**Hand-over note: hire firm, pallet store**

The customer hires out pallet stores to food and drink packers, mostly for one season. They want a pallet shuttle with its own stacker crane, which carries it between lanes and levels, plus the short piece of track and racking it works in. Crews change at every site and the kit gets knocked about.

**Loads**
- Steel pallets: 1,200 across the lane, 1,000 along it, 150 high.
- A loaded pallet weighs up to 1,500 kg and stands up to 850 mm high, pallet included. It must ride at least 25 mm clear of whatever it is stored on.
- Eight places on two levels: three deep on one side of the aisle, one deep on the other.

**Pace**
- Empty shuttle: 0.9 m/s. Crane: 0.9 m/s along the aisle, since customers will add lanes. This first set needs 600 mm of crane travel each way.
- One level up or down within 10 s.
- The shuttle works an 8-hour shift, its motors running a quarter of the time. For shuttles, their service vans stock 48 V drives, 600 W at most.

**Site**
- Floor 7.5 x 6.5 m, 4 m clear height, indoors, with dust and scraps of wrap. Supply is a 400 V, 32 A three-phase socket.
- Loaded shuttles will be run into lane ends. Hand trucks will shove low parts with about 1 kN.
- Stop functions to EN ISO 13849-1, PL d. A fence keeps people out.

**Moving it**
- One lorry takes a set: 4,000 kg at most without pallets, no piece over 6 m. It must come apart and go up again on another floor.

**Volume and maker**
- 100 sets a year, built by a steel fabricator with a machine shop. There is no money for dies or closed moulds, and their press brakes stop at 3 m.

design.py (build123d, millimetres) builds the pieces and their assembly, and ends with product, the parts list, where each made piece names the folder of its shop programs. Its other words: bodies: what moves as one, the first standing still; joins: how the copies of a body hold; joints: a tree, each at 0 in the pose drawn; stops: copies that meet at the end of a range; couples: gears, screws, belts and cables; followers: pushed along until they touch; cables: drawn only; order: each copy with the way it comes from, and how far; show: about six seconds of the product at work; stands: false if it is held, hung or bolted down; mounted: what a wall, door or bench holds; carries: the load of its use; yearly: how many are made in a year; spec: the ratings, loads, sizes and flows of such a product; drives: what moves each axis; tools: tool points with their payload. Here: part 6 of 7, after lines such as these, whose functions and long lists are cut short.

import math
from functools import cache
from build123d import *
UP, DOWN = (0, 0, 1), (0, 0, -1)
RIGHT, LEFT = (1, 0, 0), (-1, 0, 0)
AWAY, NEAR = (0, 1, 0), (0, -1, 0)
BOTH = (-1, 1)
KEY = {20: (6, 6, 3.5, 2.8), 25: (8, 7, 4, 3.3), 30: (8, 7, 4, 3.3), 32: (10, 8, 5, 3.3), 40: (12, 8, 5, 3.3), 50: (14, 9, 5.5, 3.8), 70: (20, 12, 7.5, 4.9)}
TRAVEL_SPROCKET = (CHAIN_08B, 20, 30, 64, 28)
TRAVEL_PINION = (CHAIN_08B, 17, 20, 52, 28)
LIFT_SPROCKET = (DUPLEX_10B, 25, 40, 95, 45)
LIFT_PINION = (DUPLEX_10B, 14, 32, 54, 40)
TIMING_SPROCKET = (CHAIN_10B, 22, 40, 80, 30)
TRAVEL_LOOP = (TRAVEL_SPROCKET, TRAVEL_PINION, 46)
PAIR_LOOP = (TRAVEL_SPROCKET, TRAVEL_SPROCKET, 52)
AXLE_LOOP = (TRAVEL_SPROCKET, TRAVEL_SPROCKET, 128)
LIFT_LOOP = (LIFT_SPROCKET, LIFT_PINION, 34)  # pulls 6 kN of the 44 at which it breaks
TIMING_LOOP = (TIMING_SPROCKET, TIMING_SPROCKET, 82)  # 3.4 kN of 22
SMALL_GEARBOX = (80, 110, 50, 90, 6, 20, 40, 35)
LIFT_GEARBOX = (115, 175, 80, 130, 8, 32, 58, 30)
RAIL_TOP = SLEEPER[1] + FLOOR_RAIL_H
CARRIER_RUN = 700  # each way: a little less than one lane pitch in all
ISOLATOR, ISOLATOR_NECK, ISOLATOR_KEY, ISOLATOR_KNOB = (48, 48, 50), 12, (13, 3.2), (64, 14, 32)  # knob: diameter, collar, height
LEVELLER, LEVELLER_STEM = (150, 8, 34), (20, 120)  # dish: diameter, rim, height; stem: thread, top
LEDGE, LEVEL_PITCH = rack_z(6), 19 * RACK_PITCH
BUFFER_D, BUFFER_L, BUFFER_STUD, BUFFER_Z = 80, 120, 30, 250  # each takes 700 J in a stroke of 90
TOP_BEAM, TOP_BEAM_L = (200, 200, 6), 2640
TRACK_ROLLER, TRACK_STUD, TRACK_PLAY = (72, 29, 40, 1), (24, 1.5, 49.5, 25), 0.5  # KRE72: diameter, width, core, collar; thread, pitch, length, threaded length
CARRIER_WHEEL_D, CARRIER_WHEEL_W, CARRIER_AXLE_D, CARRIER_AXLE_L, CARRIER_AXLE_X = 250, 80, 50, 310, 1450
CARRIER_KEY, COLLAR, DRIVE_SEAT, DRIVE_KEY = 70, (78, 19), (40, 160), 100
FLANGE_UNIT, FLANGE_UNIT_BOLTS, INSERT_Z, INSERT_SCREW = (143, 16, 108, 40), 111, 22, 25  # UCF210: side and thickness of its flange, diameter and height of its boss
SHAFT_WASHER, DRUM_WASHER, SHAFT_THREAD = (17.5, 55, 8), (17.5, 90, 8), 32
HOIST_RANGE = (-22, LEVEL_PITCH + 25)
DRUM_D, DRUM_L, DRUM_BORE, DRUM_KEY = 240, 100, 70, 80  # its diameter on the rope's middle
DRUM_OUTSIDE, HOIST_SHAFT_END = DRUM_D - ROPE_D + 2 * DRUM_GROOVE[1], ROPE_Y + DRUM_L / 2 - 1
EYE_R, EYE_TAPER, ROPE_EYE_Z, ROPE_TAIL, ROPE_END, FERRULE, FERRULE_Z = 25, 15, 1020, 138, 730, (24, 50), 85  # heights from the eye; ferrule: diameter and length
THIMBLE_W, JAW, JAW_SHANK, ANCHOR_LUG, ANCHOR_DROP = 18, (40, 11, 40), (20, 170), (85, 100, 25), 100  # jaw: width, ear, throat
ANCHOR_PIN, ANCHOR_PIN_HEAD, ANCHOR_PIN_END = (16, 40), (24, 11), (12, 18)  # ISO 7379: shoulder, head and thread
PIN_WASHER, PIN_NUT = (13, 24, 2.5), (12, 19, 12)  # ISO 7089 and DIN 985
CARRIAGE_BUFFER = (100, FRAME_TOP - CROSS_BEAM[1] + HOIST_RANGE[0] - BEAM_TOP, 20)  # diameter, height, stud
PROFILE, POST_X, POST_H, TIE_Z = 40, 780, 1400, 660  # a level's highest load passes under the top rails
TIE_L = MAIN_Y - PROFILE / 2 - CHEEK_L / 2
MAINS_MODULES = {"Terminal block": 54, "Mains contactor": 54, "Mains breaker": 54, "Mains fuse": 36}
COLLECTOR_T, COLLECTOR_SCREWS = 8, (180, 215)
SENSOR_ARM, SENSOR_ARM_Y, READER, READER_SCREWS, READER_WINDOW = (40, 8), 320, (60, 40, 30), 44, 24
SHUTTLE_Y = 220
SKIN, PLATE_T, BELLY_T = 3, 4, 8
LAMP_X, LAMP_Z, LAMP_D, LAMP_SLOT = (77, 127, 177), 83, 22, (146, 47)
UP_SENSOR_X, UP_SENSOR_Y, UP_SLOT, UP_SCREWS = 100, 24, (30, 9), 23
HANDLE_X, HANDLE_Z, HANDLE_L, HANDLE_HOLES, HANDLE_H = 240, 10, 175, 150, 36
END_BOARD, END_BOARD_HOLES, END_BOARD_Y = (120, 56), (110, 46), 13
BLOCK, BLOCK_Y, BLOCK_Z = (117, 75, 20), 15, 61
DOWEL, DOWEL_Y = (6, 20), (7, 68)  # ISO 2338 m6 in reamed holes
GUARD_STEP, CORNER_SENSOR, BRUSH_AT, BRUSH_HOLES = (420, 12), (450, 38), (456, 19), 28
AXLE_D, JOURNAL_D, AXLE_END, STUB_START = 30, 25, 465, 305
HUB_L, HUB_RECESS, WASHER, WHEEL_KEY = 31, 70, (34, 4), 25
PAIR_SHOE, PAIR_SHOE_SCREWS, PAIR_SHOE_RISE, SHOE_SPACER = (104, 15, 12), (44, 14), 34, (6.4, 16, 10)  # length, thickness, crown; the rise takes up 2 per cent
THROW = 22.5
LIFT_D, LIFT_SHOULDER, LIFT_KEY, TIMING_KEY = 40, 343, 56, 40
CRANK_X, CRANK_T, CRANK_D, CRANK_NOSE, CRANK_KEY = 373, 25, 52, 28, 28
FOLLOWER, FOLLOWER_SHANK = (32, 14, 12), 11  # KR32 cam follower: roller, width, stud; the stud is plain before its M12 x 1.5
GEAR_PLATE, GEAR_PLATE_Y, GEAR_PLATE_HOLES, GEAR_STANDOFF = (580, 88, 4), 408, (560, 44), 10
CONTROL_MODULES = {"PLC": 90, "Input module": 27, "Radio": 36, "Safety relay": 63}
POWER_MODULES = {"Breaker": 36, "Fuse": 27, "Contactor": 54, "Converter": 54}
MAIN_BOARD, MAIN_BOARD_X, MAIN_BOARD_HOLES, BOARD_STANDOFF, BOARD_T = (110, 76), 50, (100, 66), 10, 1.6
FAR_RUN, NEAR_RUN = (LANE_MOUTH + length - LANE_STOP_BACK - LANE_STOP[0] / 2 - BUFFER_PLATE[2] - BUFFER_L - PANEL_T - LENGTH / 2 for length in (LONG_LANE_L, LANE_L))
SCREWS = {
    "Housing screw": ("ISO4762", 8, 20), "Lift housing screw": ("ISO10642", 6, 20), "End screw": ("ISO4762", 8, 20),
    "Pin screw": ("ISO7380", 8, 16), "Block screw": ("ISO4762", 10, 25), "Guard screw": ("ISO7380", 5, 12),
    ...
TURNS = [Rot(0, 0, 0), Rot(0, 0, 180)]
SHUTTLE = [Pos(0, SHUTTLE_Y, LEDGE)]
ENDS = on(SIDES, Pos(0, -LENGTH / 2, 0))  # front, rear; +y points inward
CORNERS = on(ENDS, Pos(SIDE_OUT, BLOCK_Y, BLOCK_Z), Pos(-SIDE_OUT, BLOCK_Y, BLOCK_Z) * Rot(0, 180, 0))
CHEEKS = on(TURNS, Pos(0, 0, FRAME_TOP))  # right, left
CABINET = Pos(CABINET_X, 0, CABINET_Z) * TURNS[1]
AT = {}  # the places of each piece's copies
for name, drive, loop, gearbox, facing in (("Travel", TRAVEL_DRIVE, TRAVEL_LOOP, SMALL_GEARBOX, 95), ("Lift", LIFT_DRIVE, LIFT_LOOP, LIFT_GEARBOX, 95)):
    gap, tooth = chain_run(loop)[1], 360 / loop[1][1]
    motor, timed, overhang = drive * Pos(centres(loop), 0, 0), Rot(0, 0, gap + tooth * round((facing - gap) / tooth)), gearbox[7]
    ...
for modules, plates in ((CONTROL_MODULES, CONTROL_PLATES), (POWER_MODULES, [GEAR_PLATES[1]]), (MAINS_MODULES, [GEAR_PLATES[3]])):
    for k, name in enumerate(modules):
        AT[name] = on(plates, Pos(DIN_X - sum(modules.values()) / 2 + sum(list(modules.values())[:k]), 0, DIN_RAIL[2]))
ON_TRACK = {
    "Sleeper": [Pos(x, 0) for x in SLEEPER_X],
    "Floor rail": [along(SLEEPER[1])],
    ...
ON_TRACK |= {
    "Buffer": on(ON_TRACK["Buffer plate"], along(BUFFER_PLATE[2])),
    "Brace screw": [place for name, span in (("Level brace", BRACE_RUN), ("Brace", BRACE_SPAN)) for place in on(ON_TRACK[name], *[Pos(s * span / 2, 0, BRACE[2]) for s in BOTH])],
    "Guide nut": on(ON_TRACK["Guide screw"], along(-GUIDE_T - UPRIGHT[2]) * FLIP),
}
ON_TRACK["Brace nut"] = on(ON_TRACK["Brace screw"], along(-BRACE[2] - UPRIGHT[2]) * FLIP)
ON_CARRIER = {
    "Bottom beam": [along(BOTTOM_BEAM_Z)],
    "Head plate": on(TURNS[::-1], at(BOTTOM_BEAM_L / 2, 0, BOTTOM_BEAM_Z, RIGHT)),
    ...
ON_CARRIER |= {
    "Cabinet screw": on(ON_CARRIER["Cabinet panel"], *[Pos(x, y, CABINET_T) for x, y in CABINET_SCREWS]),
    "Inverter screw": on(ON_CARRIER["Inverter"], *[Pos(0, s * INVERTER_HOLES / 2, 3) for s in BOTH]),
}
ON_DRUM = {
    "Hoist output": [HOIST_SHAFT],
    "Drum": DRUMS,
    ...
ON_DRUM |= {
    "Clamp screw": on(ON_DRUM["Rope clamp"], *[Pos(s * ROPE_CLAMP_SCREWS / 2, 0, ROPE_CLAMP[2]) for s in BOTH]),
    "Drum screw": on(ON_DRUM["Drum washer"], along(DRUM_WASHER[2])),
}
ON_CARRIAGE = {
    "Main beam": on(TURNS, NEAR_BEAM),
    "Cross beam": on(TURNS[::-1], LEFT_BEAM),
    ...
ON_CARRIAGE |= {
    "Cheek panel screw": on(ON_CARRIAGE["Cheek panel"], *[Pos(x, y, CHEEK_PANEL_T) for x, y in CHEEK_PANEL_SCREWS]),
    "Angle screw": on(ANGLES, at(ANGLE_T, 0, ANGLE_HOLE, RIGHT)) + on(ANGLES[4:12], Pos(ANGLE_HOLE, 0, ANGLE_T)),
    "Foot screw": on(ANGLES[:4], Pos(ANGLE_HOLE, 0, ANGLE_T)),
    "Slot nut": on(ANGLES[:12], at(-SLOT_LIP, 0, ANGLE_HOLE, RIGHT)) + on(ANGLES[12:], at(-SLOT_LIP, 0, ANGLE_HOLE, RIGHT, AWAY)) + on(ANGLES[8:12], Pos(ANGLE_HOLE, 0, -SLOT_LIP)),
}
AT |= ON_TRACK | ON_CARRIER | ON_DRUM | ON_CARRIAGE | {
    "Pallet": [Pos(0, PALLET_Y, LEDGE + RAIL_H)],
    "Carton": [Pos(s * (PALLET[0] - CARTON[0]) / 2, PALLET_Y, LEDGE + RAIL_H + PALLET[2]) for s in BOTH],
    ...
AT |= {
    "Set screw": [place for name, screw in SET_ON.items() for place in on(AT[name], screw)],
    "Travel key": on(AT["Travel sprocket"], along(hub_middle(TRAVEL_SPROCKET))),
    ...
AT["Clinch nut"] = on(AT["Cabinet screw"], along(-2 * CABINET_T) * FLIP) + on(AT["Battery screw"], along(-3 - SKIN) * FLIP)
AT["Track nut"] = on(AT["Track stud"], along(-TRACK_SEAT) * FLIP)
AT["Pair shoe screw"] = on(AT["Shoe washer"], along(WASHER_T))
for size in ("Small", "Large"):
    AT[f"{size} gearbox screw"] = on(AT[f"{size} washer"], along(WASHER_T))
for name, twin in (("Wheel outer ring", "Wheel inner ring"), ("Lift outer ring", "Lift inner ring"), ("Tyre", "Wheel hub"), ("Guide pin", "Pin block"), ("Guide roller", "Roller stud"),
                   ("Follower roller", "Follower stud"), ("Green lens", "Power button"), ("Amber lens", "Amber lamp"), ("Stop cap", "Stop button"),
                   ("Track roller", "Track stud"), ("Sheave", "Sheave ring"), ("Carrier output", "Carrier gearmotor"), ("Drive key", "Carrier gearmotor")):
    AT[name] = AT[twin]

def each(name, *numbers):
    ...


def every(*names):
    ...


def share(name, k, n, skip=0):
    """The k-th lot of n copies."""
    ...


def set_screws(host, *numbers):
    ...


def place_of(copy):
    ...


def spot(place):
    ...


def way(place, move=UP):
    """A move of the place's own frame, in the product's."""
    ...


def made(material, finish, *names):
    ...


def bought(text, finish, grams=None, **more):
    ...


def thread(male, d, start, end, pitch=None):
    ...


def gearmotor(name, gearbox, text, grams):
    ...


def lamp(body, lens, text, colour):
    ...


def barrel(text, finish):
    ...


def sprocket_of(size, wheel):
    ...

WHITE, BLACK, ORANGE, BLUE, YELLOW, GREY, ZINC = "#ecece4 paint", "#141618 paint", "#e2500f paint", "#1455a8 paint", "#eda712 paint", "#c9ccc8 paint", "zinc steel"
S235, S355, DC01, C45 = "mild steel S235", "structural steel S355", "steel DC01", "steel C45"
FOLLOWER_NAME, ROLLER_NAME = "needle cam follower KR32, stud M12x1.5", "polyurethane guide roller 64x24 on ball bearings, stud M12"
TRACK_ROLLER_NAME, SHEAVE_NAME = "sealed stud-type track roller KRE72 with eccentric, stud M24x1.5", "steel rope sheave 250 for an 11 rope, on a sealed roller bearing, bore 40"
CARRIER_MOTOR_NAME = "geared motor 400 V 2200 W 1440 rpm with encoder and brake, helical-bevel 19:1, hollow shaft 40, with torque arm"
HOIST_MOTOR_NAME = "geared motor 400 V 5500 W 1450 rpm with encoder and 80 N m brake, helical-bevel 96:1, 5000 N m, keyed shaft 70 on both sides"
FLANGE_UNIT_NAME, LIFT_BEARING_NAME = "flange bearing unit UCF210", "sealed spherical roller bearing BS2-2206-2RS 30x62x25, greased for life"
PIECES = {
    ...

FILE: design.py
    **made(S235, "blackened steel", "Corner block"),
    **made(DC01, WHITE, "End shell", "Front cover", "Rear cover", "Hatch"),
    **made(DC01, BLACK, "End panel", "Flank cover"),
    **made(S235, WHITE, "Strip", "Pin block"),
    **made("wear steel 450 HB", WHITE, "Spine"),
    **made("aluminium 5052-H32", "aluminium", "Nameplate", "Strip facing"),
    **made("rubber NR", "black rubber", "Fork pad"),
    **made(C45, "blackened steel", "Wheel housing", "Lift housing", "Crank"),
    **made(C45, "steel", "Axle", "Stub axle", "Wheel hub", "Carrier axle", "Drive axle", "Carrier wheel", "Guide pin", "Bearing spacer", "Wheel spacer"),
    **made("alloy steel 42CrMo4", "steel", "Lift shaft"),
    **made("phosphor bronze", "bronze", "Guide bush"),
    **made("rubber", "#c9862b rubber", "Tyre"),
    **made("acetal (POM)", "white plastic", "Tensioner", "Chain shoe", "Pair shoe"),
    **made(S235, ZINC, "End washer", "Crank spacer", "Switch cam", "Pallet guide", "Guide rib", "Shaft washer", "Drum washer"),
    **made("structural steel S355MC", ZINC, "Lane rail", "Long lane rail"),
    **made("galvanised steel DX51D", ZINC, "Gear plate"),
    **made("FR4", "green plastic", "Interface board", "End board"),
    **made(S235, ORANGE, "Main beam", "Nut bar", "Cross beam", "Collector arm", "Dock bracket", "Dock rail", "Dock arm", "Cable arm", "Cheek plate", "Cheek end", "Cheek roof", "Foot rib",
           "Anchor lug", "Roller block", "Thrust plate", "Upper beam", "Beam connector", "Lane bracket", "Knee plate", "Floor bar", "Floor strut", "Floor spar", "Floor diagonal", "Portal tie", "Portal plate",
           "Lane stop", "Stop cheek", "Buffer plate", "Stop foot", "Stop post"),
    **made(S355, YELLOW, "Bottom beam", "Mast", "Top beam", "Guide bar", "Sheave axle"),
    **made(S235, YELLOW, "Head plate", "Wheel plate", "Wheel cover", "Bumper", "Foot roller plate", "Head roller plate", "Torque boss", "Mast flange", "Mast pad", "Hoist stop", "Hoist bed",
           "Cabinet beam", "Sensor arm"),
    **made(S355, BLACK, "Drum", "Drum cheek"),
    **made(S235, BLACK, "Sleeper", "Zone flag", "Tape carrier", "Head rail"),
    **made(DC01, ORANGE, "Cheek panel", "Foot lid", "Lower beam"),
    **made(DC01, GREY, "Cabinet end", "Cabinet roof", "Cabinet panel"),
    **made(S235, GREY, "Base plate", "Gear rail"),
    **made("aluminium 6063-T6", "aluminium", "Post", "Tie", "Top rail", "Sensor block"),
    **made("acrylic", "#2a1210 plastic", "Sensor window"),
    **made(S235, BLUE, "Upright", "Rack foot", "Brace", "Level brace"),
    **made(S235, ORANGE, "Buffer stub"),
    **made(S235, YELLOW, "Rope keeper"),
    **{name: {"bought": f"{standard} M{d}x{length}", "finish": "blackened steel" if name in ("Guard screw", "Brush screw", "Set screw", "Cheek panel screw", "Lid screw") else ZINC} for name, (standard, d, length) in SCREWS.items()},
    "Angle nut": {"bought": "ISO4032 M8"}, "Jack nut": {"bought": "ISO4032 M8"}, "Guide nut": {"bought": "ISO4032 M8"}, "Brace nut": {"bought": "ISO4032 M10"}, "Eye nut": {"bought": "ISO4032 M12"},
    "Sensor nut": {"bought": "ISO4035 M12x1"}, "Clinch nut": {"bought": "CLINCH M5"}, "Dowel": {"bought": f"ISO2338 {DOWEL[0]}x{DOWEL[1]}"}, "Battery peg": {"bought": f"STANDOFF M5x{GEAR_STANDOFF}"},
    "Shoe washer": {"bought": "ISO7089 M6"}, "Shoe spacer": bought("spacer sleeve {}x{}x{}".format(*SHOE_SPACER), ZINC, material=S235),
    "Small washer": {"bought": "ISO7089 M6"}, "Large washer": {"bought": "ISO7089 M8"}, "Earth washer": {"bought": "ISO7089 M6"},
    "Head rail nut": {"bought": "ISO4032 M10"}, "Pin washer": {"bought": "ISO7089 M12"}, "Anchor nut": {"bought": "ISO4032 M20"}, "Levelling nut": {"bought": "ISO4032 M20"},
    "Collar": bought(f"two-piece clamp collar {CARRIER_AXLE_D}x{COLLAR[0]}x{COLLAR[1]}", "blackened steel", material=C45),
    "End standoff": {"bought": f"STANDOFF M3x{END_BOARD_Y - SKIN}"}, "Board standoff": {"bought": f"STANDOFF M3x{BOARD_STANDOFF}"}, "Plate standoff": {"bought": f"STANDOFF M5x{GEAR_STANDOFF}"},
    "Gland": {"bought": "GLAND M12", "finish": "black plastic"},
    "Wheel inner ring": {"bought": "BEARING 6205"}, "Wheel outer ring": {"bought": "BEARING 6205"},
    "Lift inner ring": bought(LIFT_BEARING_NAME, "steel", 105), "Lift outer ring": bought(LIFT_BEARING_NAME, "steel", 235),
    "Circlip": bought("circlip DIN 472 52x2", "blackened steel", material="spring steel", flexible=True),
    **{name: bought(f"parallel key DIN 6885 A {KEY[shaft][0]}x{KEY[shaft][1]}x{length}", "steel", material=C45) for name, shaft, length in (
        ("Wheel key", JOURNAL_D, WHEEL_KEY), ("Travel key", AXLE_D, WHEEL_KEY), ("Lift key", LIFT_D, LIFT_KEY), ("Timing key", LIFT_D, TIMING_KEY),
        ("Crank key", JOURNAL_D, CRANK_KEY), ("Carrier key", CARRIER_AXLE_D, CARRIER_KEY), ("Drive key", DRIVE_SEAT[0], DRIVE_KEY))},
    "Travel sprocket": sprocket_of("08B-1", TRAVEL_SPROCKET), "Travel pinion": sprocket_of("08B-1", TRAVEL_PINION), "Timing sprocket": sprocket_of("10B-1", TIMING_SPROCKET),
    "Lift sprocket": sprocket_of("10B-2", LIFT_SPROCKET), "Lift pinion": sprocket_of("10B-2", LIFT_PINION),
    **{f"{name} chain": bought(f"roller chain ISO 606 {size}, {loop[2]} links", "steel", round(loop[2] * grams)) for name, size, loop, grams in (
        ("Travel", "08B-1", TRAVEL_LOOP, 8.8), ("Pair", "08B-1", PAIR_LOOP, 8.8), ("Axle", "08B-1", AXLE_LOOP, 8.8),
        ("Lift", "10B-2", LIFT_LOOP, 29), ("Timing", "10B-1", TIMING_LOOP, 15))},
    **gearmotor("Travel", SMALL_GEARBOX, "servo gearmotor 48 V 600 W 3000 rpm with encoder and 24 V brake, planetary 16:1", (5900, 600)),
    **gearmotor("Lift", LIFT_GEARBOX, "servo gearmotor 48 V 500 W 3000 rpm with encoder and 24 V brake, planetary 200:1, 260 N m, shaft 32 in taper roller bearings, 10 kN radial", (12400, 1400)),
    "Carrier gearmotor": bought(CARRIER_MOTOR_NAME, "#47586a paint", 54000), "Carrier output": bought(CARRIER_MOTOR_NAME, "steel", 3100),
    "Hoist gearmotor": bought(HOIST_MOTOR_NAME, "#47586a paint", 185000),
    "Hoist output": bought(HOIST_MOTOR_NAME, "steel", 40000, threads=[thread(False, 16, (0, 0, s * HOIST_SHAFT_END), (0, 0, s * (HOIST_SHAFT_END - SHAFT_THREAD))) for s in BOTH]),
    "Track stud": bought(TRACK_ROLLER_NAME, "steel", 500, threads=[thread(True, TRACK_STUD[0], (0, 0, TRACK_STUD[3] - TRACK_STUD[2]), (0, 0, -TRACK_STUD[2]), TRACK_STUD[1])]),
    "Track roller": bought(TRACK_ROLLER_NAME, "steel", 620), "Track nut": {"bought": "ISO4035 M24x1.5"},
    "Sheave": bought(SHEAVE_NAME, BLACK, 8500), "Sheave ring": bought(SHEAVE_NAME, "steel", 550),
    "Hoist rope": bought("steel wire rope 11, 6x36 IWRC, EN 12385-4, 76 kN", "blackened steel", 480),
    "Thimble": bought("solid thimble for an 11 rope", ZINC, 170), "Rope ferrule": bought("aluminium ferrule EN 13411-3 for an 11 rope with steel core, pressed on by the rope's maker", "aluminium", 32),
    "Anchor jaw": bought("forged jaw bolt M20, 23 kN working load", ZINC, 720, threads=[thread(True, JAW_SHANK[0], (0, 0, -JAW[2] - 20), (0, 0, -JAW_SHANK[1]))]),
    "Anchor pin": bought("shoulder screw ISO 7379 16x40, thread M12", "blackened steel", 115, threads=[thread(True, ANCHOR_PIN_END[0], (0, 0, -ANCHOR_PIN[1]), (0, 0, -ANCHOR_PIN[1] - ANCHOR_PIN_END[1]))]),
    "Pin nut": bought("lock nut DIN 985 M12", ZINC, 17, threads=[thread(False, PIN_NUT[0], (0, 0, 0), (0, 0, PIN_NUT[2]))]),
    "Rope clamp": bought("rope end clamp plate for an 11 rope", ZINC, 230),
    "Floor rail": bought("crane rail DIN 536 A55, cut to length", "blackened steel", 163500), "Rail clip": bought("forged rail clip for A55 and M12", "blackened steel", 400),
    "Levelling foot": bought("levelling foot 150 with M20 stem, 40 kN", BLUE, 1300, threads=[thread(True, LEVELLER_STEM[0], (0, 0, LEVELLER_STEM[1]), (0, 0, LEVELLER[2]))]),
    "Follower stud": bought(FOLLOWER_NAME, "steel", 45, threads=[thread(True, FOLLOWER[2], (0, 0, -FOLLOWER_SHANK), (0, 0, 1 - CRANK_T), 1.5)]), "Follower roller": bought(FOLLOWER_NAME, "steel", 60),
    "Roller stud": bought(ROLLER_NAME, "steel", 90, threads=[thread(True, 12, (0, 0, 0), (0, 0, -BLOCK[2]))]), "Guide roller": bought(ROLLER_NAME, "#c9862b plastic", 260),
    "Flange bearing": bought(FLANGE_UNIT_NAME, "#24505c paint", 1950), "Bearing insert": bought(FLANGE_UNIT_NAME, "steel", 550, threads=[thread(False, 6, (0, -31.5, INSERT_SCREW), (0, -CARRIER_AXLE_D / 2, INSERT_SCREW))]),
    **lamp("Power button", "Green lens", "latching push button 22 mm, normally open, with green LED 24 V 0.4 W", "#bdf5d2 plastic"),
    **lamp("Amber lamp", "Amber lens", "pilot lamp 22 mm LED 24 V 0.4 W, amber", "#d9a520 plastic"),
    **lamp("Stop button", "Stop cap", "latching stop button 22 mm, two normally closed contacts, 24 V 3 A", "#b51a12 plastic"),
    "Lamp nut": bought("ring nut M22x1", "chrome", 6, threads=[thread(False, LAMP_D, (0, 0, 0), (0, 0, 5), 1)]),
    "Display": bought("two-digit seven-segment LED display, red, 1 inch", "#d8134c plastic", 14),
    "Range sensor": bought("laser distance sensor, red light, range 1.5 m, 24 V 0.7 W", "black plastic", 20),
    "Spacing sensor": bought("laser distance sensor, red light, range 50 to 400, 24 V 0.7 W", "black plastic", 20),
    "Line sensor": bought("polarised retro-reflective laser sensor, spot 1, 24 V 0.5 W", "black plastic", 20),
    "Gap sensor": bought("polarised retro-reflective laser sensor, range 5 m, 24 V 0.5 W", "black plastic", 20),
    "Gap reflector": bought("self-adhesive micro-prism reflector 40x35", "white plastic", material="acrylic"),
    "Line mark": bought("self-adhesive retro-reflective tape, orange", "#e2500f plastic", material="PET"),
    "Main switch": bought("DC switch-disconnector 60 V, two poles 63 A and one 20 A, for a 22 hole", "#4b5058 plastic", 160, threads=[thread(True, LAMP_D, (0, 0, ISOLATOR_NECK), (0, 0, 0), 1)]),
    "Switch knob": bought("padlockable rotary handle with collar M22x1", "#b51a12 plastic", 45, threads=[thread(False, LAMP_D, (0, 0, 0), (0, 0, ISOLATOR_NECK - 1), 1)]),
    "Up sensor": bought("diffuse photoelectric sensor 24 V 0.5 W", "#55555a plastic", 25, threads=[thread(False, 4, (s * UP_SCREWS, 0, 0), (s * UP_SCREWS, 0, -10)) for s in BOTH]),
    "Corner sensor": barrel("photoelectric sensor M12, red light, 24 V 0.5 W", "#f0263a plastic"),
    "Lane sensor": barrel("retro-reflective laser sensor M12, spot 1, 24 V 0.5 W", "black plastic"),
    **{name: barrel("photoelectric sensor M12 with background suppression, range 80, 24 V 0.5 W", "black plastic") for name in ("Dock sensor", "Floor sensor")},
    **{name: barrel("inductive safety switch M12, range 8, 100 Hz, 24 V 0.5 W", "chrome") for name in ("Zone switch", "End switch")},
    "Code reader": bought("bar code positioning sensor, reading distance 60 to 140, 24 V 2 W", "#b3261e paint", 120,
                          threads=[thread(False, 4, (s * READER_SCREWS / 2, 0, 0), (s * READER_SCREWS / 2, 0, -10)) for s in BOTH]),
    "Code tape": bought("self-adhesive position code tape 47", "white plastic", material="PET"),
    "Lane mark": bought("self-adhesive retro-reflective tape", "white plastic", material="PET"),
    "Lift switch": barrel("inductive proximity switch M12 24 V 0.3 W", "chrome"),
    "Handle": bought("bridge handle 175, centres 150, brass inserts M6", "black plastic", 85, material="PA6-GF30", threads=[thread(False, 6, (s * HANDLE_HOLES / 2, 0, 0), (s * HANDLE_HOLES / 2, 0, 14)) for s in BOTH]),
    "Towing eye": bought("eye bolt DIN 580 M12", ZINC, 180, threads=[thread(True, 12, (0, 0, 0), (0, 0, -20.5))]),
    "Brush": bought("strip brush 42, nylon", "black plastic", 12, threads=[thread(False, 4, (s * BRUSH_HOLES / 2, 0, 0), (s * BRUSH_HOLES / 2, 0, -9)) for s in BOTH]),
    "Battery": bought("lithium iron phosphate battery 48 V 30 Ah, steel case, with BMS protection and thermistor", "#2b4f86 paint", 15000),
    "Battery plug": bought("keyed battery plug 2-pole 50 A", "red plastic", 45),

    "Duct": bought("self-adhesive wiring duct 40x25", "grey plastic", 90, material="PVC"), "Narrow duct": bought("self-adhesive wiring duct 25x25", "grey plastic", 65, material="PVC"),
    "Mounting rail": bought("top-hat rail EN 60715 35x7.5", ZINC, 65),
    "PLC": bought("compact PLC 24 V 5 W with CAN bus", "#4b5058 plastic", 380), "Input module": bought("PLC input and analogue module 24 V 2 W", "#4b5058 plastic", 120),
    "Radio": bought("safety radio modem 433 MHz with two-channel stop and enable links both ways, 24 V 2 W", "#2c6aa0 plastic", 130), "Breaker": bought("two-pole DC circuit breaker 63 A", "white plastic", 240),
    "Safety relay": bought("configurable two-channel safety relay with speed and direction monitor, PL d, 24 V 3 W", "#e3c21a plastic", 300),
    "Fuse": bought("fuse block with DC fuses, 50 A main and two 15 A branches", "white plastic", 110),
    "Contactor": bought("DC contactor 48 V 63 A with mirror contact and precharge, coil 24 V 4 W with varistor", "#70747a plastic", 480),
    "Converter": bought("DC-DC converter 48 V to 24 V 120 W, with remote on", "aluminium", 420),
    "Driver": bought("servo driver 48 V 30 A, 80 A peak, with CAN bus, safe torque off, 24 V logic supply and brake chopper", "#22262c paint", 520),
    "Inverter": bought("regenerative frequency inverter 400 V 7.5 kW, 24 A peak, with encoder input, brake output, CAN bus and safe torque off", "#22262c paint", 5200),
    "Mains switch": bought("three-pole switch-disconnector 400 V 32 A, for a 22 hole", "#4b5058 plastic", 160, threads=[thread(True, LAMP_D, (0, 0, ISOLATOR_NECK), (0, 0, 0), 1)]),
    "Mains breaker": bought("three-pole circuit breaker 400 V 25 A", "white plastic", 340), "Mains fuse": bought("fuse block with fuses 400 V 4 A", "white plastic", 130),
    "Mains contactor": bought("three-pole contactor 400 V 32 A with mirror contact, coil 24 V 5 W with varistor", "#70747a plastic", 560),
    "Terminal block": bought("rail terminal block 400 V 41 A, with earth and control terminals", "grey plastic", 150),
    "Power supply": bought("power supply 400 V to 24 V 120 W, with remote on", "#22262c paint", 520),
    "Junction box": bought("junction box IP65 with terminals and cable entries", "grey plastic", 280),
    "Height sensor": bought("safety laser distance sensor, range 50 to 2500, 24 V 1 W", "black plastic", 20),
    "Trailing gland": bought("cable gland M20x1.5", "black plastic", 12, threads=[thread(True, 20, (0, 0, 0), (0, 0, -9), 1.5)]),
    "Crane duct": bought("self-adhesive wiring duct 60x60", "grey plastic", 260, material="PVC"),
    "Carriage buffer": bought("rubber buffer 100x60 with M12 stud", "black rubber", 650, threads=[thread(True, 12, (0, 0, 0), (0, 0, -CARRIAGE_BUFFER[2]))]),
    "Top beam cap": bought("ribbed tube cap 200x200", "black plastic", 210, material="LDPE"),
    "Buffer": bought("cellular polyurethane buffer 80x120 with M12 stud, 700 J", "black rubber", 420, threads=[thread(True, 12, (0, 0, 0), (0, 0, -BUFFER_STUD))]),
    "Beam cap": bought("ribbed tube cap 160x80", "black plastic", 80, material="LDPE"),
    "Corner angle": bought("cast corner bracket for 40 profile", "aluminium", 45),
    "Slot nut": bought("slot nut M8 for slot 8", ZINC, 12, threads=[thread(False, 8, (0, 0, 2.5), (0, 0, -4.5))]),
    "Grommet": bought("grommet for a 50 hole", "black rubber", 15, material="rubber EPDM"),
    "Beam grommet": bought("push-in grommet for an 18 hole", "black rubber", 2, material="rubber EPDM"),
    "Conductor rail": bought("four-pole enclosed conductor rail 400 V 60 A", "#23272b plastic", 12500),
    "Line feed": bought("end feed for the conductor rail, with four-pole supply socket 400 V 32 A", "black plastic", 320),
    "Collector": bought("four-pole current collector 400 V 40 A with sprung brushes", "#d8b31a plastic", 650, threads=[thread(False, 6, (0, 0, z), (14, 0, z)) for z in COLLECTOR_SCREWS]),
    "Charger": bought("charger 400 V to 48 V 10 A for lithium iron phosphate, with remote on", "#22262c paint", 520),
    "Charge collector": bought("two-pole charging collector 60 V 20 A with sprung brushes and moulded-on lead", "#d8b31a plastic", 380, threads=[thread(False, 6, (x, 0, 0), (x, 0, 14)) for x in COLLECTOR_SCREWS]),
    "Charge plate": bought("two-pole charging contact plate 60 V 20 A, with blocking diode and 15 A fuse", "copper", 190),
    "Antenna": bought("self-adhesive puck antenna 433 MHz", "black plastic", 30),
    "Pallet": bought("steel pallet 1200x1000x150", "#1747b5 paint", 42000, prop=True), "Carton": bought("corrugated carton 595x1000x680", "#e4e4ee paint", 3200, prop=True),
}


def on_wheel(k):
    """What turns with the k-th wheel."""
    return [f"{name}-{k}" for name in ("Wheel hub", "Tyre", "Wheel key", "Wheel spacer", "Bearing spacer", "End washer", "End screw")] + share("Wheel inner ring", k, 2) + keyed("Travel", k)


def keyed(drive, *numbers):
    return each(f"{drive} sprocket", *numbers) + each(f"{drive} key", *numbers) + set_screws(f"{drive} sprocket", *numbers)


def on_crank(k):
    return [f"{name}-{k}" for name in ("Crank", "Crank spacer", "Crank key", "Crank screw", "Follower stud", "Lift inner ring")]


def on_strip(k, *pins):
    return [f"{name}-{k}" for name in ("Strip", "Strip facing", "Spine")] + [f"{name}-{p}" for p in pins for name in ("Pin block", "Guide pin", "Pin screw")] + [f"End washer-{8 + p}" for p in pins]


def on_carrier_axle(k):
    return [f"Carrier wheel-{k}", f"Carrier key-{k}", *share("Collar", k, 2), *share("Bearing insert", k, 2), *set_screws("Bearing insert", 2 * k - 1, 2 * k)]


def on_plate(k):
    return [f"Gear plate-{k}", f"Mounting rail-{k}", *share("Plate screw", k, 4), *share("Gear screw", k, 2), *share("Gear screw", k, 2, 8)]


def track_studs(body):
    return each("Track stud", *TRACK_ROLLERS[body]) + each("Track nut", *TRACK_ROLLERS[body])


STRIP_PINS = {1: (1, 4), 2: (2, 3)}
TRACK_ROLLERS = {"carrier": range(1, 9), "carriage": range(9, 25)}
BODIES = {
    "track": [],
    "pallet": every("Pallet", "Carton"),
    "carrier": every(*ON_CARRIER, *MAINS_MODULES) + track_studs("carrier") + share("Shaft washer", 1, 4) + share("Shaft screw", 1, 4) + share("Collector screw", 1, 2)
               + ["Cable arm-1", "Trailing gland-1", "Collector arm-1"] + each("Clinch nut")[:-4] + on_plate(3) + on_plate(4) + [f"{name}-2" for name in (*CONTROL_MODULES, "Interface board", "Antenna", "Switch knob")]
               + share("Board standoff", 2, 4) + share("Board screw", 4, 4) + each("Stop button", 3, 4) + each("Stop cap", 3, 4) + ["Power button-3", "Green lens-3"]
               + each("Lamp nut", 7, 8, 9) + each("Sensor nut", 11, 12, 13),
    "carriage": every(*ON_CARRIAGE) + track_studs("carriage") + ["Cable arm-2", "Trailing gland-2", "Collector arm-2"] + share("Collector screw", 2, 2)
                + share("Web screw", 1, 4) + share("Lip screw", 1, 4) + each("Sensor nut", 7, 8, 9, 10) + each("Flat sensor screw")[-6:],
    "carrier drive axle": on_carrier_axle(1) + ["Drive axle-1", "Drive key-1", "Carrier output-1", "Shaft washer-5", "Shaft screw-5"],
    "carrier idle axle": on_carrier_axle(2) + ["Carrier axle-1"],
    "drum": every(*ON_DRUM),
    **{f"sheave {k}": [f"Sheave-{k}"] for k in range(1, 5)},
    **{f"track roller {k}": [f"Track roller-{k}"] for lot in TRACK_ROLLERS.values() for k in lot},
    **{f"{name.lower()} pinion": [f"{name} output-1", f"{name} pinion-1", *set_screws(f"{name} pinion", 1)] for name in ("Travel", "Lift")},
    "front axle": ["Axle-1", *on_wheel(1), *on_wheel(2), *keyed("Travel", 9, 11)],
    "rear axle": ["Axle-2", *on_wheel(3), *on_wheel(4), *keyed("Travel", 10)],
    **{f"stub axle {k}": [f"Stub axle-{k}", *on_wheel(4 + k)] for k in range(1, 5)},
    **{f"guide roller {k}": [f"Guide roller-{k}"] for k in range(1, 5)},
    "front lift shaft": ["Lift shaft-1", *on_crank(1), *on_crank(2), *keyed("Timing", 1), *each("Switch cam"), *set_screws("Switch cam", 1, 2)],
    "rear lift shaft": ["Lift shaft-2", *on_crank(3), *on_crank(4), *keyed("Timing", 2), *keyed("Lift", 1)],
    **{f"cam roller {k}": [f"Follower roller-{k}"] for k in range(1, 5)},
    "right strip": on_strip(1, *STRIP_PINS[1]),
    "left strip": on_strip(2, *STRIP_PINS[2]),
}
TRACK = every(*ON_TRACK) + each("Web screw")[4:] + each("Lip screw")[4:]
BODIES["shuttle"] = [copy for copy in every(*AT) if copy not in {*TRACK, *(c for body in BODIES.values() for c in body)}]


def pairs(how, a, b, numbers=None):
    """Joins between copies of two pieces: by the numbers given, or else each with its like."""
    return [[f"{a}-{i}", f"{b}-{j}", how] for i, j in numbers or [(k, k) for k in range(1, len(AT[a]) + 1)]]


def lots(how, a, b, n):
    """Each lot of n copies of a with one copy of b."""
    return pairs(how, a, b, [(k + 1, k // n + 1) for k in range(len(AT[a]))])


def crossed(how, a, b):
    return [[i, j, how] for i in each(a) for j in each(b)]


def nearest(name, copy):
    return min(each(name), key=lambda other: (place_of(other).position - place_of(copy).position).length)


def onto(how, a, b, copies=None):
    """Each copy of a with the nearest one of b."""
    return [[copy, nearest(b, copy), how] for copy in copies or each(a)]


CLINCHED_IN = {nut: nearest(host, nut) for nut, host in zip(each("Clinch nut"), 2 * (8 * ["Cabinet end"] + 2 * ["Cabinet roof"]) + 4 * ["Battery tray"])}

BEAM_ENDS = [(1, 1), (2, 2), (3, 1), (4, 2)]

# All welds are MAG fillets; those on sheet and along the guide bars are stitched. The shuttle's frame is welded in a jig, then faced and line-bored.
# Track and racking come to the store in pieces, and are bolted together there
JOINS = [
    *crossed("clamp", "Rail clip", "Floor rail"), *pairs("weld", "Upright", "Rack foot"), *pairs("weld", "Stop post", "Stop foot"), *pairs("weld", "Buffer stub", "Stop post"),
    *lots("weld", "Stop cheek", "Lane stop", 2), *pairs("weld", "Buffer stub", "Buffer plate"), *onto("weld", "Buffer plate", "Lane stop", each("Buffer plate")[2:]),
    *lots("weld", "Lane bracket", "Upper beam", 2), *lots("weld", "Knee plate", "Upper beam", 2), *pairs("weld", "Lower beam", "Lower beam", [(1, 2), (3, 4)]), *onto("weld", "Beam connector", "Lower beam"),
    *lots("weld", "Guide rib", "Pallet guide", 2), *lots("weld", "Portal plate", "Portal tie", 2), *pairs("weld", "Floor bar", "Floor bar", [(1, 2), (3, 4)]), *pairs("weld", "Floor diagonal", "Floor strut"),
    *[join for name in ("Floor strut", "Floor spar", "Floor diagonal") for join in pairs("weld", name, "Floor bar", [(1, 2), (2, 4)])],
    ["Code tape-1", "Tape carrier-1", "glue"], *onto("glue", "Lane mark", "Upper beam"),
    *crossed("weld", "Head plate", "Bottom beam"), *[join for name in ("Head plate", "Wheel cover", "Bumper", "Foot roller plate") for join in lots("weld", "Wheel plate", name, 2)],
    *onto("weld", "Torque boss", "Wheel plate"), *onto("weld", "Cabinet beam", "Wheel cover"), ["Sensor arm-1", "Cabinet beam-2", "weld"], ["Collector arm-1", "Cabinet beam-2", "weld"],
    *pairs("weld", "Mast pad", "Bottom beam", [(1, 1), (3, 1)]), *pairs("weld", "Mast pad", "Top beam", [(2, 1), (4, 1)]), *lots("weld", "Mast flange", "Mast", 2), *lots("weld", "Guide bar", "Mast", 2),
    *pairs("weld", "Hoist stop", "Guide bar"), ["Hoist bed-1", "Mast-1", "weld"], ["Cable arm-1", "Mast-2", "weld"], *crossed("weld", "Sheave axle", "Top beam"), *crossed("weld", "Head roller plate", "Top beam"),
    *pairs("weld", "Rope keeper", "Sheave axle"),
    *crossed("press", "Top beam cap", "Top beam"), *[[duct, host, "glue"] for duct, host in zip(each("Crane duct"), 4 * ["Bottom beam-1"] + 2 * ["Mast-2"])], *lots("weld", "Drum cheek", "Drum", 2),
    *[[collar, axle, "clamp"] for collar, axle in zip(each("Collar"), 2 * ["Drive axle-1"] + 2 * ["Carrier axle-1"])],
    *[join for name in ("Cabinet end", "Gear rail") for host in ("Base plate", "Cabinet roof") for join in crossed("weld", name, host)],
    *[[nut, host, "press"] for nut, host in CLINCHED_IN.items()], *crossed("snap", "Grommet", "Base plate"),
    *crossed("weld", "Cross beam", "Main beam"), *pairs("weld", "Nut bar", "Main beam", BEAM_ENDS), *onto("weld", "Dock bracket", "Main beam"), *pairs("weld", "Dock arm", "Main beam"),
    ["Collector arm-2", "Main beam-2", "weld"], ["Cable arm-2", "Cross beam-2", "weld"], *pairs("press", "Beam cap", "Main beam", BEAM_ENDS),
    *pairs("weld", "Cheek plate", "Cross beam"), *lots("weld", "Cheek end", "Cross beam", 2), *lots("weld", "Foot rib", "Cross beam", 4), *lots("weld", "Cheek end", "Cheek roof", 2),
    *[join for name, n in (("Cheek end", 2), ("Cheek roof", 1), ("Anchor lug", 1), ("Roller block", 4), ("Thrust plate", 4)) for join in lots("weld", name, "Cheek plate", n)],
    *pairs("weld", "Foot rib", "Cheek end", [(1, 1), (4, 2), (5, 3), (8, 4)]),
    *pairs("linked", "Hoist rope", "Thimble"), *pairs("press", "Rope ferrule", "Hoist rope"), *onto("glue", "Duct", "Main beam"),
    *lots("glue", "Line mark", "Main beam", 2), *lots("snap", "Beam grommet", "Main beam", 2), *pairs("glue", "Gap reflector", "Corner angle", [(1, 13), (2, 14)]),
    *pairs("press", "Line feed", "Conductor rail"), *pairs("press", "Battery plug", "Battery"),  # pushed on; the feed is held by its terminal screws, the plug by its contact springs
    *[join for name in ("Side plate", "End plate", "Bulkhead", "Deck bearer", "Travel motor plate", "Lift motor plate", "Battery tray", "Switch bracket") for join in crossed("weld", name, "Belly plate")],
    *crossed("weld", "End plate", "Side plate"), *crossed("weld", "Bulkhead", "Side plate"), *crossed("weld", "Shoe plate", "Bulkhead"), *lots("weld", "Cable guard", "Side plate", 2),
    *lots("press", "Dowel", "Corner block", 2), *pairs("press", "Battery peg", "Battery tray"), *lots("clamp", "Crank", "Lift shaft", 2),
    ["Travel motor plate-1", "Bulkhead-1", "weld"], ["Lift motor plate-1", "Bulkhead-2", "weld"], ["Jack lug-1", "Lift motor plate-1", "weld"],
    *pairs("weld", "Spine", "Strip"), *[[f"Pin block-{p}", f"{name}-{k}", "weld"] for name in ("Strip", "Spine") for k, pins in STRIP_PINS.items() for p in pins],
    *pairs("press", "Guide pin", "Pin block"), *pairs("press", "Guide bush", "Corner block"), *pairs("overmould", "Tyre", "Wheel hub"),
    *pairs("glue", "Strip facing", "Strip"), *pairs("glue", "Nameplate", "End shell"), *pairs("glue", "Sensor window", "End shell"), *crossed("glue", "Fork pad", "Belly plate"),
    *crossed("glue", "Narrow duct", "Belly plate"), ["Antenna-1", "Belly plate-1", "glue"], ["Antenna-2", "Cabinet roof-1", "glue"], *crossed("rests", "Carton", "Pallet"),
    *lots("press", "End standoff", "End plate", 4), *crossed("press", "Plate standoff", "Belly plate"), *pairs("press", "Board standoff", "Gear plate", [(k, 1 if k < 5 else 3) for k in range(1, 9)]),
    *pairs("solder", "Display", "End board"), *pairs("snap", "Circlip", "Wheel housing"),
    *[join for name in CONTROL_MODULES for join in pairs("snap", name, "Mounting rail", [(1, 1), (2, 3)])],
    *[[f"{name}-1", f"Mounting rail-{k}", "snap"] for modules, k in ((POWER_MODULES, 2), (MAINS_MODULES, 4)) for name in modules],
    *lots("press", "Lift inner ring", "Lift shaft", 2),
    *pairs("press", "Wheel inner ring", "Axle", [(k, (k + 3) // 4) for k in range(1, 9)]), *pairs("press", "Wheel inner ring", "Stub axle", [(k, (k - 7) // 2) for k in range(9, 17)]),
]


def hinge(name, base, copy, **more):
    return {"name": name, "type": "hinge", "on": base, "moves": name, "at": spot(place_of(copy)), "axis": way(place_of(copy)), **more}


DOCKED = -SHUTTLE_Y
JOINTS = [
    {"name": "carrier travel", "type": "slide", "on": "track", "moves": "carrier", "at": [0, 0, RAIL_TOP], "axis": RIGHT, "range": [-CARRIER_RUN, CARRIER_RUN],
     "after": {"shuttle travel": DOCKED}, "lifts_off": True},
    {"name": "hoist", "type": "slide", "on": "carrier", "moves": "carriage", "at": [0, 0, LEDGE], "axis": UP, "range": list(HOIST_RANGE), "after": {"shuttle travel": DOCKED}},
    {"name": "shuttle travel", "type": "slide", "on": "carriage", "moves": "shuttle", "at": spot(SHUTTLE[0]), "axis": AWAY, "range": [DOCKED - NEAR_RUN, DOCKED + FAR_RUN], "lifts_off": True},
    # The cranks can turn all round; the controller works them between their dead centres
    {**hinge("rear lift shaft", "shuttle", "Lift shaft-2", range=[0, 180]), "name": "lift"},
    hinge("front lift shaft", "shuttle", "Lift shaft-1"),
    *[{"name": f"{side} strip", "type": "slide", "on": "shuttle", "moves": f"{side} strip", "at": spot(place_of(f"Guide bush-{k}")), "axis": UP, "range": [0, 2 * THROW]} for k, side in ((1, "right"), (2, "left"))],
    hinge("carrier drive axle", "carrier", "Drive axle-1"), hinge("carrier idle axle", "carrier", "Carrier axle-1"), hinge("drum", "carrier", "Hoist output-1"),
    *[hinge(f"sheave {k}", "carrier", f"Sheave-{k}") for k in range(1, 5)],
    *[hinge(f"track roller {k}", body, f"Track roller-{k}") for body, lot in TRACK_ROLLERS.items() for k in lot],
    hinge("travel pinion", "shuttle", "Travel output-1"), hinge("lift pinion", "shuttle", "Lift output-1"),
    hinge("front axle", "shuttle", "Axle-1"), hinge("rear axle", "shuttle", "Axle-2"),
    *[hinge(f"stub axle {k}", "shuttle", f"Wheel housing-{4 + k}") for k in range(1, 5)],
    *[hinge(f"guide roller {k}", "shuttle", f"Guide roller-{k}") for k in range(1, 5)],
    *[hinge(f"cam roller {k}", "front lift shaft" if k < 3 else "rear lift shaft", f"Follower roller-{k}") for k in range(1, 5)],
    {"name": "pallet", "type": "slide", "on": "track", "moves": "pallet", "at": spot(place_of("Pallet-1")), "axis": UP, "range": [0, 2 * THROW], "loose": True},
]


def chained(follows, drive, follower, driver, chain):
    return {"follows": follows, "drive": drive, "between": [follower, driver], "belt": chain}


COUPLES = [
    {"follows": "carrier drive axle", "drive": "carrier travel", "between": ["Carrier wheel-1", "Floor rail-1"], "friction": True},
    {"follows": "carrier idle axle", "drive": "carrier travel", "between": ["Carrier wheel-2", "Floor rail-1"], "friction": True},
    {"follows": "drum", "drive": "hoist", "ratio": 360 / (math.pi * DRUM_D), "cable": True},
    {"follows": "front axle", "drive": "shuttle travel", "between": ["Tyre-2", "Dock rail-1"], "friction": True},
    chained("travel pinion", "front axle", "Travel pinion-1", "Travel sprocket-11", "Travel chain-1"),
    chained("rear axle", "front axle", "Travel sprocket-10", "Travel sprocket-9", "Axle chain-1"),
    *[chained(f"stub axle {k}", "front axle" if k < 3 else "rear axle", f"Travel sprocket-{4 + k}", f"Travel sprocket-{k}", f"Pair chain-{k}") for k in range(1, 5)],
    chained("lift pinion", "lift", "Lift pinion-1", "Lift sprocket-1", "Lift chain-1"),
    chained("front lift shaft", "lift", "Timing sprocket-1", "Timing sprocket-2", "Timing chain-1"),
]


# Steps of assembly

def put(copies, *moves):
    """The moves lead from the place outward; without any, the copies come down from above."""
    return [{"put": copies, "path": [list(move) for move in moves or [(0, 0, 300)]]}]


def fit(copies, travel, *then):
    """Each copy comes along its own axis; those that come the same way share a step."""
    ways = {}
    for copy in copies:
        ways.setdefault(tuple(way(place_of(copy), (0, 0, travel))), []).append(copy)
    return [step for move, lot in ways.items() for step in put(lot, move, *then)]


def unit(copies, travel, *then):
    """The parts of a bought unit come together, along their axis."""
    return put(copies, way(place_of(copies[0]), (0, 0, travel)), *then)


def group(name, steps, *moves):
    return [{"group": name, "steps": steps}, *put([f"@{name}"], *moves)]


def laid(*chains):
    return [{"put": [chain], "in_place": "wound"} for chain in chains]


def inward(copy, travel):
    return way(place_of(copy), (0, 0, travel))


def key_in(copies):
    return [step for copy in copies for step in put([copy], way(place_of(copy), (40, 0, 0)))]


def sprocket_on(drive, k, travel):
    return key_in([f"{drive} key-{k}"]) + put([f"{drive} sprocket-{k}"], (travel, 0, 0)) + fit(set_screws(f"{drive} sprocket", k), 60)


OUT = (0, 0, 300)


def clinched(*hosts, pegs=()):
    """Sheet pieces get their nuts and pegs before they are welded in."""
    return [step for host in hosts for step in group(host.lower(), put([host]) + fit([nut for nut, other in CLINCHED_IN.items() if other == host], 20) + fit(pegs, -20))]


def housing_group(k):
    rings = lambda n: [f"Wheel inner ring-{n}", f"Wheel outer ring-{n}"]
    return put([f"Wheel housing-{k}"]) + unit(rings(2 * k), -100) + fit([f"Bearing spacer-{k}"], -100) + unit(rings(2 * k - 1), -40) + fit([f"Circlip-{k}"], -30)


def wheel_on(k):
    steps = housing_group(k)
    if k > 4:
        steps += fit([f"Stub axle-{k - 4}"], -150)
    steps = group(f"wheel bearing {k}", steps, inward(f"Wheel housing-{k}", 200)) + fit(share("Housing screw", k, 4), 130) + fit([f"Wheel spacer-{k}"], 80) + key_in([f"Wheel key-{k}"])
    steps += group(f"wheel {k}", put([f"Wheel hub-{k}"]) + [{"put": [f"Tyre-{k}"], "in_place": "poured"}], inward(f"Wheel hub-{k}", 90))
    steps += fit([f"End washer-{k}"], 60) + fit([f"End screw-{k}"], 60)
    if k > 4:
        steps += put([f"Travel key-{k}"], OUT) + fit([f"Travel sprocket-{k}"], 40, OUT) + fit(set_screws("Travel sprocket", k), 150)
    return steps


def crank_on(k):
    bearing = put([f"Lift housing-{k}"]) + unit([f"Lift inner ring-{k}", f"Lift outer ring-{k}"], -40)
    return (group(f"lift bearing {k}", bearing, inward(f"Lift housing-{k}", 160)) + fit(share("Lift housing screw", k, 4), 140) + put([f"Crank key-{k}"], (0, 0, 8), inward(f"Crank-{k}", 8), OUT)
            + fit([f"Crank spacer-{k}"], 140) + fit([f"Crank-{k}"], 140) + fit([f"Crank screw-{k}"], 100) + unit([f"Follower stud-{k}", f"Follower roller-{k}"], 140))


def gear_group(k):
    modules, n, finned = ((CONTROL_MODULES, 1, "Driver-1"), (POWER_MODULES, 1, "Driver-2"), (CONTROL_MODULES, 2, "Charger-1"), (MAINS_MODULES, 1, "Power supply-1"))[k - 1]
    steps = put([f"Gear plate-{k}"])
    if modules is CONTROL_MODULES:
        steps += fit(share("Board standoff", n, 4), -30) + fit([f"Interface board-{n}"], 40) + fit(share("Board screw", 2 + n, 4), 40)
    steps += fit([f"Mounting rail-{k}"], 40) + fit(share("Gear screw", k, 2), 40)
    for name in modules:
        steps += fit([f"{name}-{n}"], 80)
    return steps + fit([finned], 60) + fit(share("Gear screw", k, 2, 8), 60)


def end_on(k):
    out = way(ENDS[k - 1], (0, -80, 0))
    steps = group(f"shell {k}", put([f"End shell-{k}"]) + fit([f"Sensor window-{k}"], 40), out)
    steps += fit(share("Guard screw", k, 2, 8), 40) + put([f"End panel-{k}"], out) + fit(share("Panel screw", k, 6), 40)
    steps += put(["Nameplate-1"], out) if k == 1 else fit(["Main switch-1"], -85, OUT) + fit(["Switch knob-1"], 40)
    steps += put(share("Handle", k, 2), out) + fit(share("Handle screw", k, 4), 85, OUT) + put([f"Towing eye-{k}"], out) + fit([f"Eye nut-{k}"], 75, OUT)
    for body, lens in (("Power button", "Green lens"), ("Stop button", "Stop cap"), ("Amber lamp", "Amber lens")):
        steps += unit([f"{body}-{k}", f"{lens}-{k}"], 80)
    steps += fit(share("Lamp nut", k, 3), 80, OUT)
    return steps + group(f"end board {k}", put([f"End board-{k}"]) + put([f"Display-{k}"], out), way(ENDS[k - 1], (0, 70, 0)), OUT) + fit(share("Board screw", k, 4), 60, OUT)


def lookout_on(k):
    """The sensors that hang under an end plate's flange."""
    steps = put([f"Sensor block-{k}"]) + put([f"Range sensor-{k}", f"Spacing sensor-{k}"]) + fit(share("Flat sensor screw", k, 4), 40)
    return group(f"sensor block {k}", steps, way(ENDS[k - 1], (0, 70, 0)), OUT) + put(share("Up sensor", k, 2), (0, 0, -12), way(ENDS[k - 1], (0, 70, 0)), OUT)


def corner_on(k):
    out, guard = way(CORNERS[k - 1], (0, -80, 0)), put([f"Corner guard-{k}"])
    guard += fit([f"Corner sensor-{k}"], 60) + fit([f"Sensor nut-{k}"], 60) + fit([f"Brush-{k}"], -40) + fit(share("Brush screw", k, 2), 30)
    block_steps = put([f"Corner block-{k}"]) + fit(share("Dowel", k, 2), 30) + fit([f"Guide bush-{k}"], 60) + unit([f"Roller stud-{k}", f"Guide roller-{k}"], 60)
    return (group(f"corner {k}", block_steps, way(CORNERS[k - 1], (150, 0, 0)))
            + fit(share("Block screw", k, 2), 90, way(CORNERS[k - 1], (0, 60, 0)), OUT) + group(f"guard {k}", guard, out) + fit(share("Guard screw", k, 2), 40))


def drive_on(name, gearbox, size, *moves):
    steps = unit([f"{name} gearmotor-1", f"{name} output-1"], -gearbox[6] - 4, *moves) + fit(each(f"{size} washer"), 75, *moves) + fit(each(f"{size} gearbox screw"), 75, *moves)
    return steps + fit([f"{name} pinion-1"], -55, *moves) + fit(set_screws(f"{name} pinion", 1), 200)


def pair_shoe_on(k):
    steps = put([f"Pair shoe-{k}"]) + fit(share("Shoe washer", k, 2), 40) + fit(share("Pair shoe screw", k, 2), 40) + fit(share("Shoe spacer", k, 2), 40)
    return group(f"pair shoe {k}", steps, inward(f"Pair shoe-{k}", 10), OUT)


def strip_on(k):
    pins = STRIP_PINS[k]
    steps = put([f"Strip-{k}"]) + put([f"Spine-{k}"], (0, 0, -150)) + put(each("Pin block", *pins), (0, 0, -150)) + put(each("Guide pin", *pins), (0, 0, -120)) + put([f"Strip facing-{k}"])
    return group(f"strip {k}", steps) + fit([f"End washer-{8 + p}" for p in pins], 50) + fit(each("Pin screw", *pins), 50)


SHUTTLE_STEPS = [
    *put(["Belly plate-1"]), *put(each("Side plate")), *put(every("End plate", "Bulkhead", "Deck bearer", "Switch bracket")), *clinched("Battery tray-1", pegs=["Battery peg-1"]),
    *put(every("Shoe plate", "Cable guard")),
    *put(["Travel motor plate-1"], (0, -60, 0), OUT), *put(["Lift motor plate-1"], (0, 60, 0), OUT), *put(["Jack lug-1"]),
    *fit(each("Plate standoff"), -40), *fit(each("End standoff"), -40), *fit(each("Fork pad"), -40), *put(each("Narrow duct")),
    *fit(["Antenna-1", "Charge plate-1"], -40), *fit(each("Charge screw"), 40),
    *put(each("Line sensor"), (0, 0, -60)), *fit(each("Flat sensor screw")[8:-6], 40), *[step for k in range(1, 5) for step in corner_on(k)],
    *[step for gland in each("Gland") for step in fit([gland], 30, OUT)],
    *fit(each("Floor sensor"), 60), *[step for k in (1, 2) for step in fit([f"Sensor nut-{13 + k}"], 40, way(ENDS[k - 1], (0, 70, 0)), OUT)],
    *lookout_on(1), *lookout_on(2), *fit(each("Sensor screw"), 40), *end_on(1), *end_on(2),
    *drive_on("Travel", SMALL_GEARBOX, "Small", (0, -20, 0), OUT), *drive_on("Lift", LIFT_GEARBOX, "Large", (0, 38, 0), OUT),
    *[step for k, y in ((1, 40), (2, -40)) for step in group(f"gear {k}", gear_group(k), (0, y, 0), OUT) + fit(share("Plate screw", k, 4), 200)],
    *fit(each("Lift switch"), 50, OUT), *fit(each("Sensor nut", 5, 6), 30, OUT),
    *group("front axle", put(["Axle-1"]) + sprocket_on("Travel", 11, -300) + sprocket_on("Travel", 9, 300) + sprocket_on("Travel", 1, -200) + sprocket_on("Travel", 2, 200)),
    *group("rear axle", put(["Axle-2"]) + sprocket_on("Travel", 10, 300) + sprocket_on("Travel", 3, -200) + sprocket_on("Travel", 4, 200)),
    *group("front lift shaft", put(["Lift shaft-1"]) + put(each("Switch cam"), (320, 0, 0)) + fit(set_screws("Switch cam", 1, 2), 40) + sprocket_on("Timing", 1, -200)),
    *group("rear lift shaft", put(["Lift shaft-2"]) + sprocket_on("Lift", 1, 250) + sprocket_on("Timing", 2, -200)),
    *[step for k in range(1, 5) for step in crank_on(k)], *[step for k in range(1, 9) for step in wheel_on(k)],
    *[step for k in range(1, 5) for step in pair_shoe_on(k)], *put(each("Tensioner")), *fit(each("Tensioner screw"), 30, OUT),
    *laid(*every("Travel chain", "Pair chain", "Axle chain", "Lift chain", "Timing chain")), *put(each("Chain shoe")), *fit(each("Chain shoe screw"), 30, OUT),
    *group("jack", put(["Jack screw-1"]) + fit(["Jack nut-1"], -40), inward("Jack screw-1", 40), OUT),
    *put(each("Flank cover")), *fit(each("Panel screw")[12:], 40), *strip_on(1), *strip_on(2),
    *put(["Battery-1"]), *fit(each("Battery screw"), 150), *put(["Battery plug-1"], (0, 25, 0), OUT),
    *put(every("Front cover", "Rear cover", "Hatch")), *fit(each("Cover screw"), 40),
]


def rollers_on(numbers, travel, nut_travel, *then):
    """Each comes from the front of its seat, and its nut from behind."""
    return [step for k in numbers for step in unit([f"Track stud-{k}", f"Track roller-{k}"], travel) + fit([f"Track nut-{k}"], nut_travel, *then)]


def side_roller_on(k):
    """Its nut comes in by the block's window."""
    return rollers_on([k], 100, 30, (0, math.copysign(100, place_of(f"Track nut-{k}").position.Y), 0))


def cheek_on(k):
    out, inside = (way(CHEEKS[k - 1], (x, 0, 0)) for x in (300, -300))
    steps = put([f"Cheek plate-{k}"]) + put([f"Anchor lug-{k}"], inside) + put(share("Roller block", k, 4) + share("Thrust plate", k, 4), out) + put(share("Cheek end", k, 2), inside) + put([f"Cheek roof-{k}"])
    return group(f"cheek {k}", steps) + put(share("Foot rib", k, 4))


def post_on(k):
    out = way(place_of(f"Tie-{k}"), (0, 0, 1))[1]
    steps = put([f"Post-{k}"]) + put([f"Slot nut-{14 + k}"], (0, 0, -TIE_Z)) + put([f"Slot nut-{k}"], (0, 0, -60)) + fit([f"Corner angle-{k}"], 60) + fit([f"Angle screw-{k}"], 60)
    steps += put([f"Tie-{k}"], (0, -60 * out, 0)) + fit([f"Profile screw-{k}"], 80)
    steps += put([f"Slot nut-{8 + k}"], (0, -TIE_L * out, 0)) + put([f"Corner angle-{8 + k}"], (0, 0, -60)) + fit([f"Angle screw-{8 + k}"], 60) + fit([f"Angle screw-{18 + k}"], 60)
    steps += put([f"Slot nut-{4 + k}"], (0, -60 * out, 0)) + put([f"Corner angle-{4 + k}"], (0, 0, -60)) + fit([f"Angle screw-{4 + k}"], 60)
    return group(f"post {k}", steps, (0, 300 * out, 0)) + fit([f"Foot screw-{k}", f"Angle screw-{14 + k}"], 60) + fit([f"Angle nut-{k}"], 50, way(CHEEKS[(k - 1) // 2], (-300, 0, 0)))


def top_rail_on(k):
    steps = put([f"Top rail-{k}"]) + put([f"Slot nut-{12 + k}"], (POST_X + 60, 0, 0)) + put([f"Corner angle-{12 + k}"]) + fit([f"Angle screw-{12 + k}"], 60) + fit([f"Gap reflector-{k}"], 40)
    return group(f"top rail {k}", steps)


CARRIAGE_STEPS = [
    *put(["Main beam-1"]), *put(each("Cross beam"), (0, 300, 0)), *put(["Main beam-2"], (0, 300, 0)), *put(every("Dock bracket", "Dock arm") + ["Collector arm-2", "Cable arm-2"]),
    *put(each("Nut bar", 1, 2), (200, 0, 0)), *put(each("Nut bar", 3, 4), (-200, 0, 0)), *cheek_on(1), *cheek_on(2),
    *fit(each("Beam cap"), 60), *fit(each("Duct"), 60), *[step for k in range(9, 17) for step in side_roller_on(k)], *rollers_on(range(17, 25), 100, 60), *fit(["Trailing gland-2"], 60),
    *fit(each("Lane sensor"), -60), *fit(each("Dock sensor"), 60), *fit(each("Sensor nut", 7, 8, 9, 10), 40), *fit(["Junction box-1"], 100), *fit(each("Junction screw"), 100),
    *fit(every("Line mark", "Beam grommet"), 40), *fit(every("Gap sensor", "Height sensor"), 100), *fit(each("Flat sensor screw")[-6:], 40),
    *put(["Charge collector-1"], (0, 0, -200)), *fit(share("Collector screw", 2, 2), 60), *put(each("Dock rail")), *fit(share("Web screw", 1, 4) + share("Lip screw", 1, 4), 60),
    *put(each("Foot lid")), *fit(each("Lid screw"), 60), *[step for k in range(1, 5) for step in post_on(k)], *top_rail_on(1), *top_rail_on(2), *fit(share("Profile screw", 2, 4), 80),
]


def carrier_axle_on(k, axle, seat=0):
    steps = put([axle]) + key_in([f"Carrier key-{k}"]) + fit([f"Carrier wheel-{k}"], -250) + fit(share("Collar", k, 2), -320)
    steps = group(f"carrier axle {k}", steps, (0, 0, -300))
    for n, travel in ((2 * k - 1, 75), (2 * k, 75 + seat)):
        steps += unit([f"Flange bearing-{n}", f"Bearing insert-{n}"], travel, (0, 0, -300)) + fit(share("Bearing screw", n, 4), 80) + fit(set_screws("Bearing insert", n), 80)
    return steps


UNDERCARRIAGE_STEPS = [
    *put(["Bottom beam-1"]), *fit(each("Head plate"), 60), *put(each("Mast pad", 1, 3) + each("Wheel plate")), *put(each("Wheel cover")), *fit(each("Bumper"), 60), *fit(each("Foot roller plate"), 60),
    *fit(["Torque boss-1"], 60), *put(each("Cabinet beam")), *put(["Collector arm-1", "Sensor arm-1"], (0, 0, -100)), *carrier_axle_on(1, "Drive axle-1", DRIVE_SEAT[1]), *carrier_axle_on(2, "Carrier axle-1"),
    *key_in(["Drive key-1"]), *unit(["Carrier gearmotor-1", "Carrier output-1"], 300), *fit(["Shaft washer-5", "Torque screw-1"], 100), *fit(["Shaft screw-5"], 60), *rollers_on(range(1, 5), 60, 60),
    *fit(each("Carriage buffer"), 100), *fit(share("Crane duct", 1, 4), 60), *fit(every("Zone switch", "End switch"), 60), *fit(each("Sensor nut", 11, 12, 13), 40),
    *fit(["Code reader-1"], -40), *fit(each("Reader screw"), 30), *put(["Collector-1"], (0, 0, -200)), *fit(share("Collector screw", 1, 2), 60),
]


def mast_on(k, *fittings):
    """It slides in between the carriage's rollers."""
    move = lambda x, y: way(TURNS[k - 1], (x, y, 0))
    steps = put([f"Mast-{k}"]) + fit(share("Mast flange", k, 2), 60) + put(share("Guide bar", k, 2), move(-200, 0)) + put(share("Hoist stop", k, 2), move(-200, 0))
    screws = [step for n, y in enumerate((200, -200)) for step in fit(share("Mast screw", 2 * k - 1, 6)[n::2], 45, move(0, y), (0, 0, 1000))]
    return group(f"mast {k}", [*steps, *fittings], move(80, 0), (0, 0, 100), move(900, 0)) + screws


def sheave_on(k):
    return unit([f"Sheave ring-{k}", f"Sheave-{k}"], 100) + fit([f"Shaft washer-{k}"], 60) + fit([f"Shaft screw-{k}"], 60)


TOP_BEAM_STEPS = [
    *put(["Top beam-1"]), *put(each("Mast pad", 2, 4), (0, 0, -100)), *put(each("Head roller plate")), *fit(each("Sheave axle"), 300), *fit(each("Rope keeper"), 100), *fit(each("Top beam cap"), 60),
    *[step for k in range(1, 5) for step in sheave_on(k)], *rollers_on(range(5, 9), 60, TOP_BEAM[1] + 20),
]


def drum_on(k):
    steps = put([f"Drum-{k}"]) + fit(share("Drum cheek", k, 2), 60) + fit([f"Rope clamp-{k}"], 60) + fit(share("Clamp screw", k, 2), 60)
    return group(f"drum {k}", steps, inward(f"Drum washer-{k}", 200)) + fit([f"Drum washer-{k}"], 60) + fit([f"Drum screw-{k}"], 60)


def rope_on(k):
    inside = way(CHEEKS[k - 1], (-200, 0, 0))
    jaw = group(f"anchor {k}", put([f"Anchor jaw-{k}"]) + fit([f"Anchor nut-{2 * k - 1}"], -120), (0, 0, 80), inside) + fit([f"Anchor nut-{2 * k}"], 60, inside)
    eye = put([f"Thimble-{k}"]) + [{"put": [f"Hoist rope-{k}"], "in_place": "wound"}] + put([f"Rope ferrule-{k}"], (0, 0, ROPE_END))
    return jaw + group(f"rope {k}", eye) + fit([f"Anchor pin-{k}"], 70, inside) + fit([f"Pin washer-{k}"], 30, inside) + fit([f"Pin nut-{k}"], 30, inside)


FRONT = way(CABINET, (400, 0, 0))
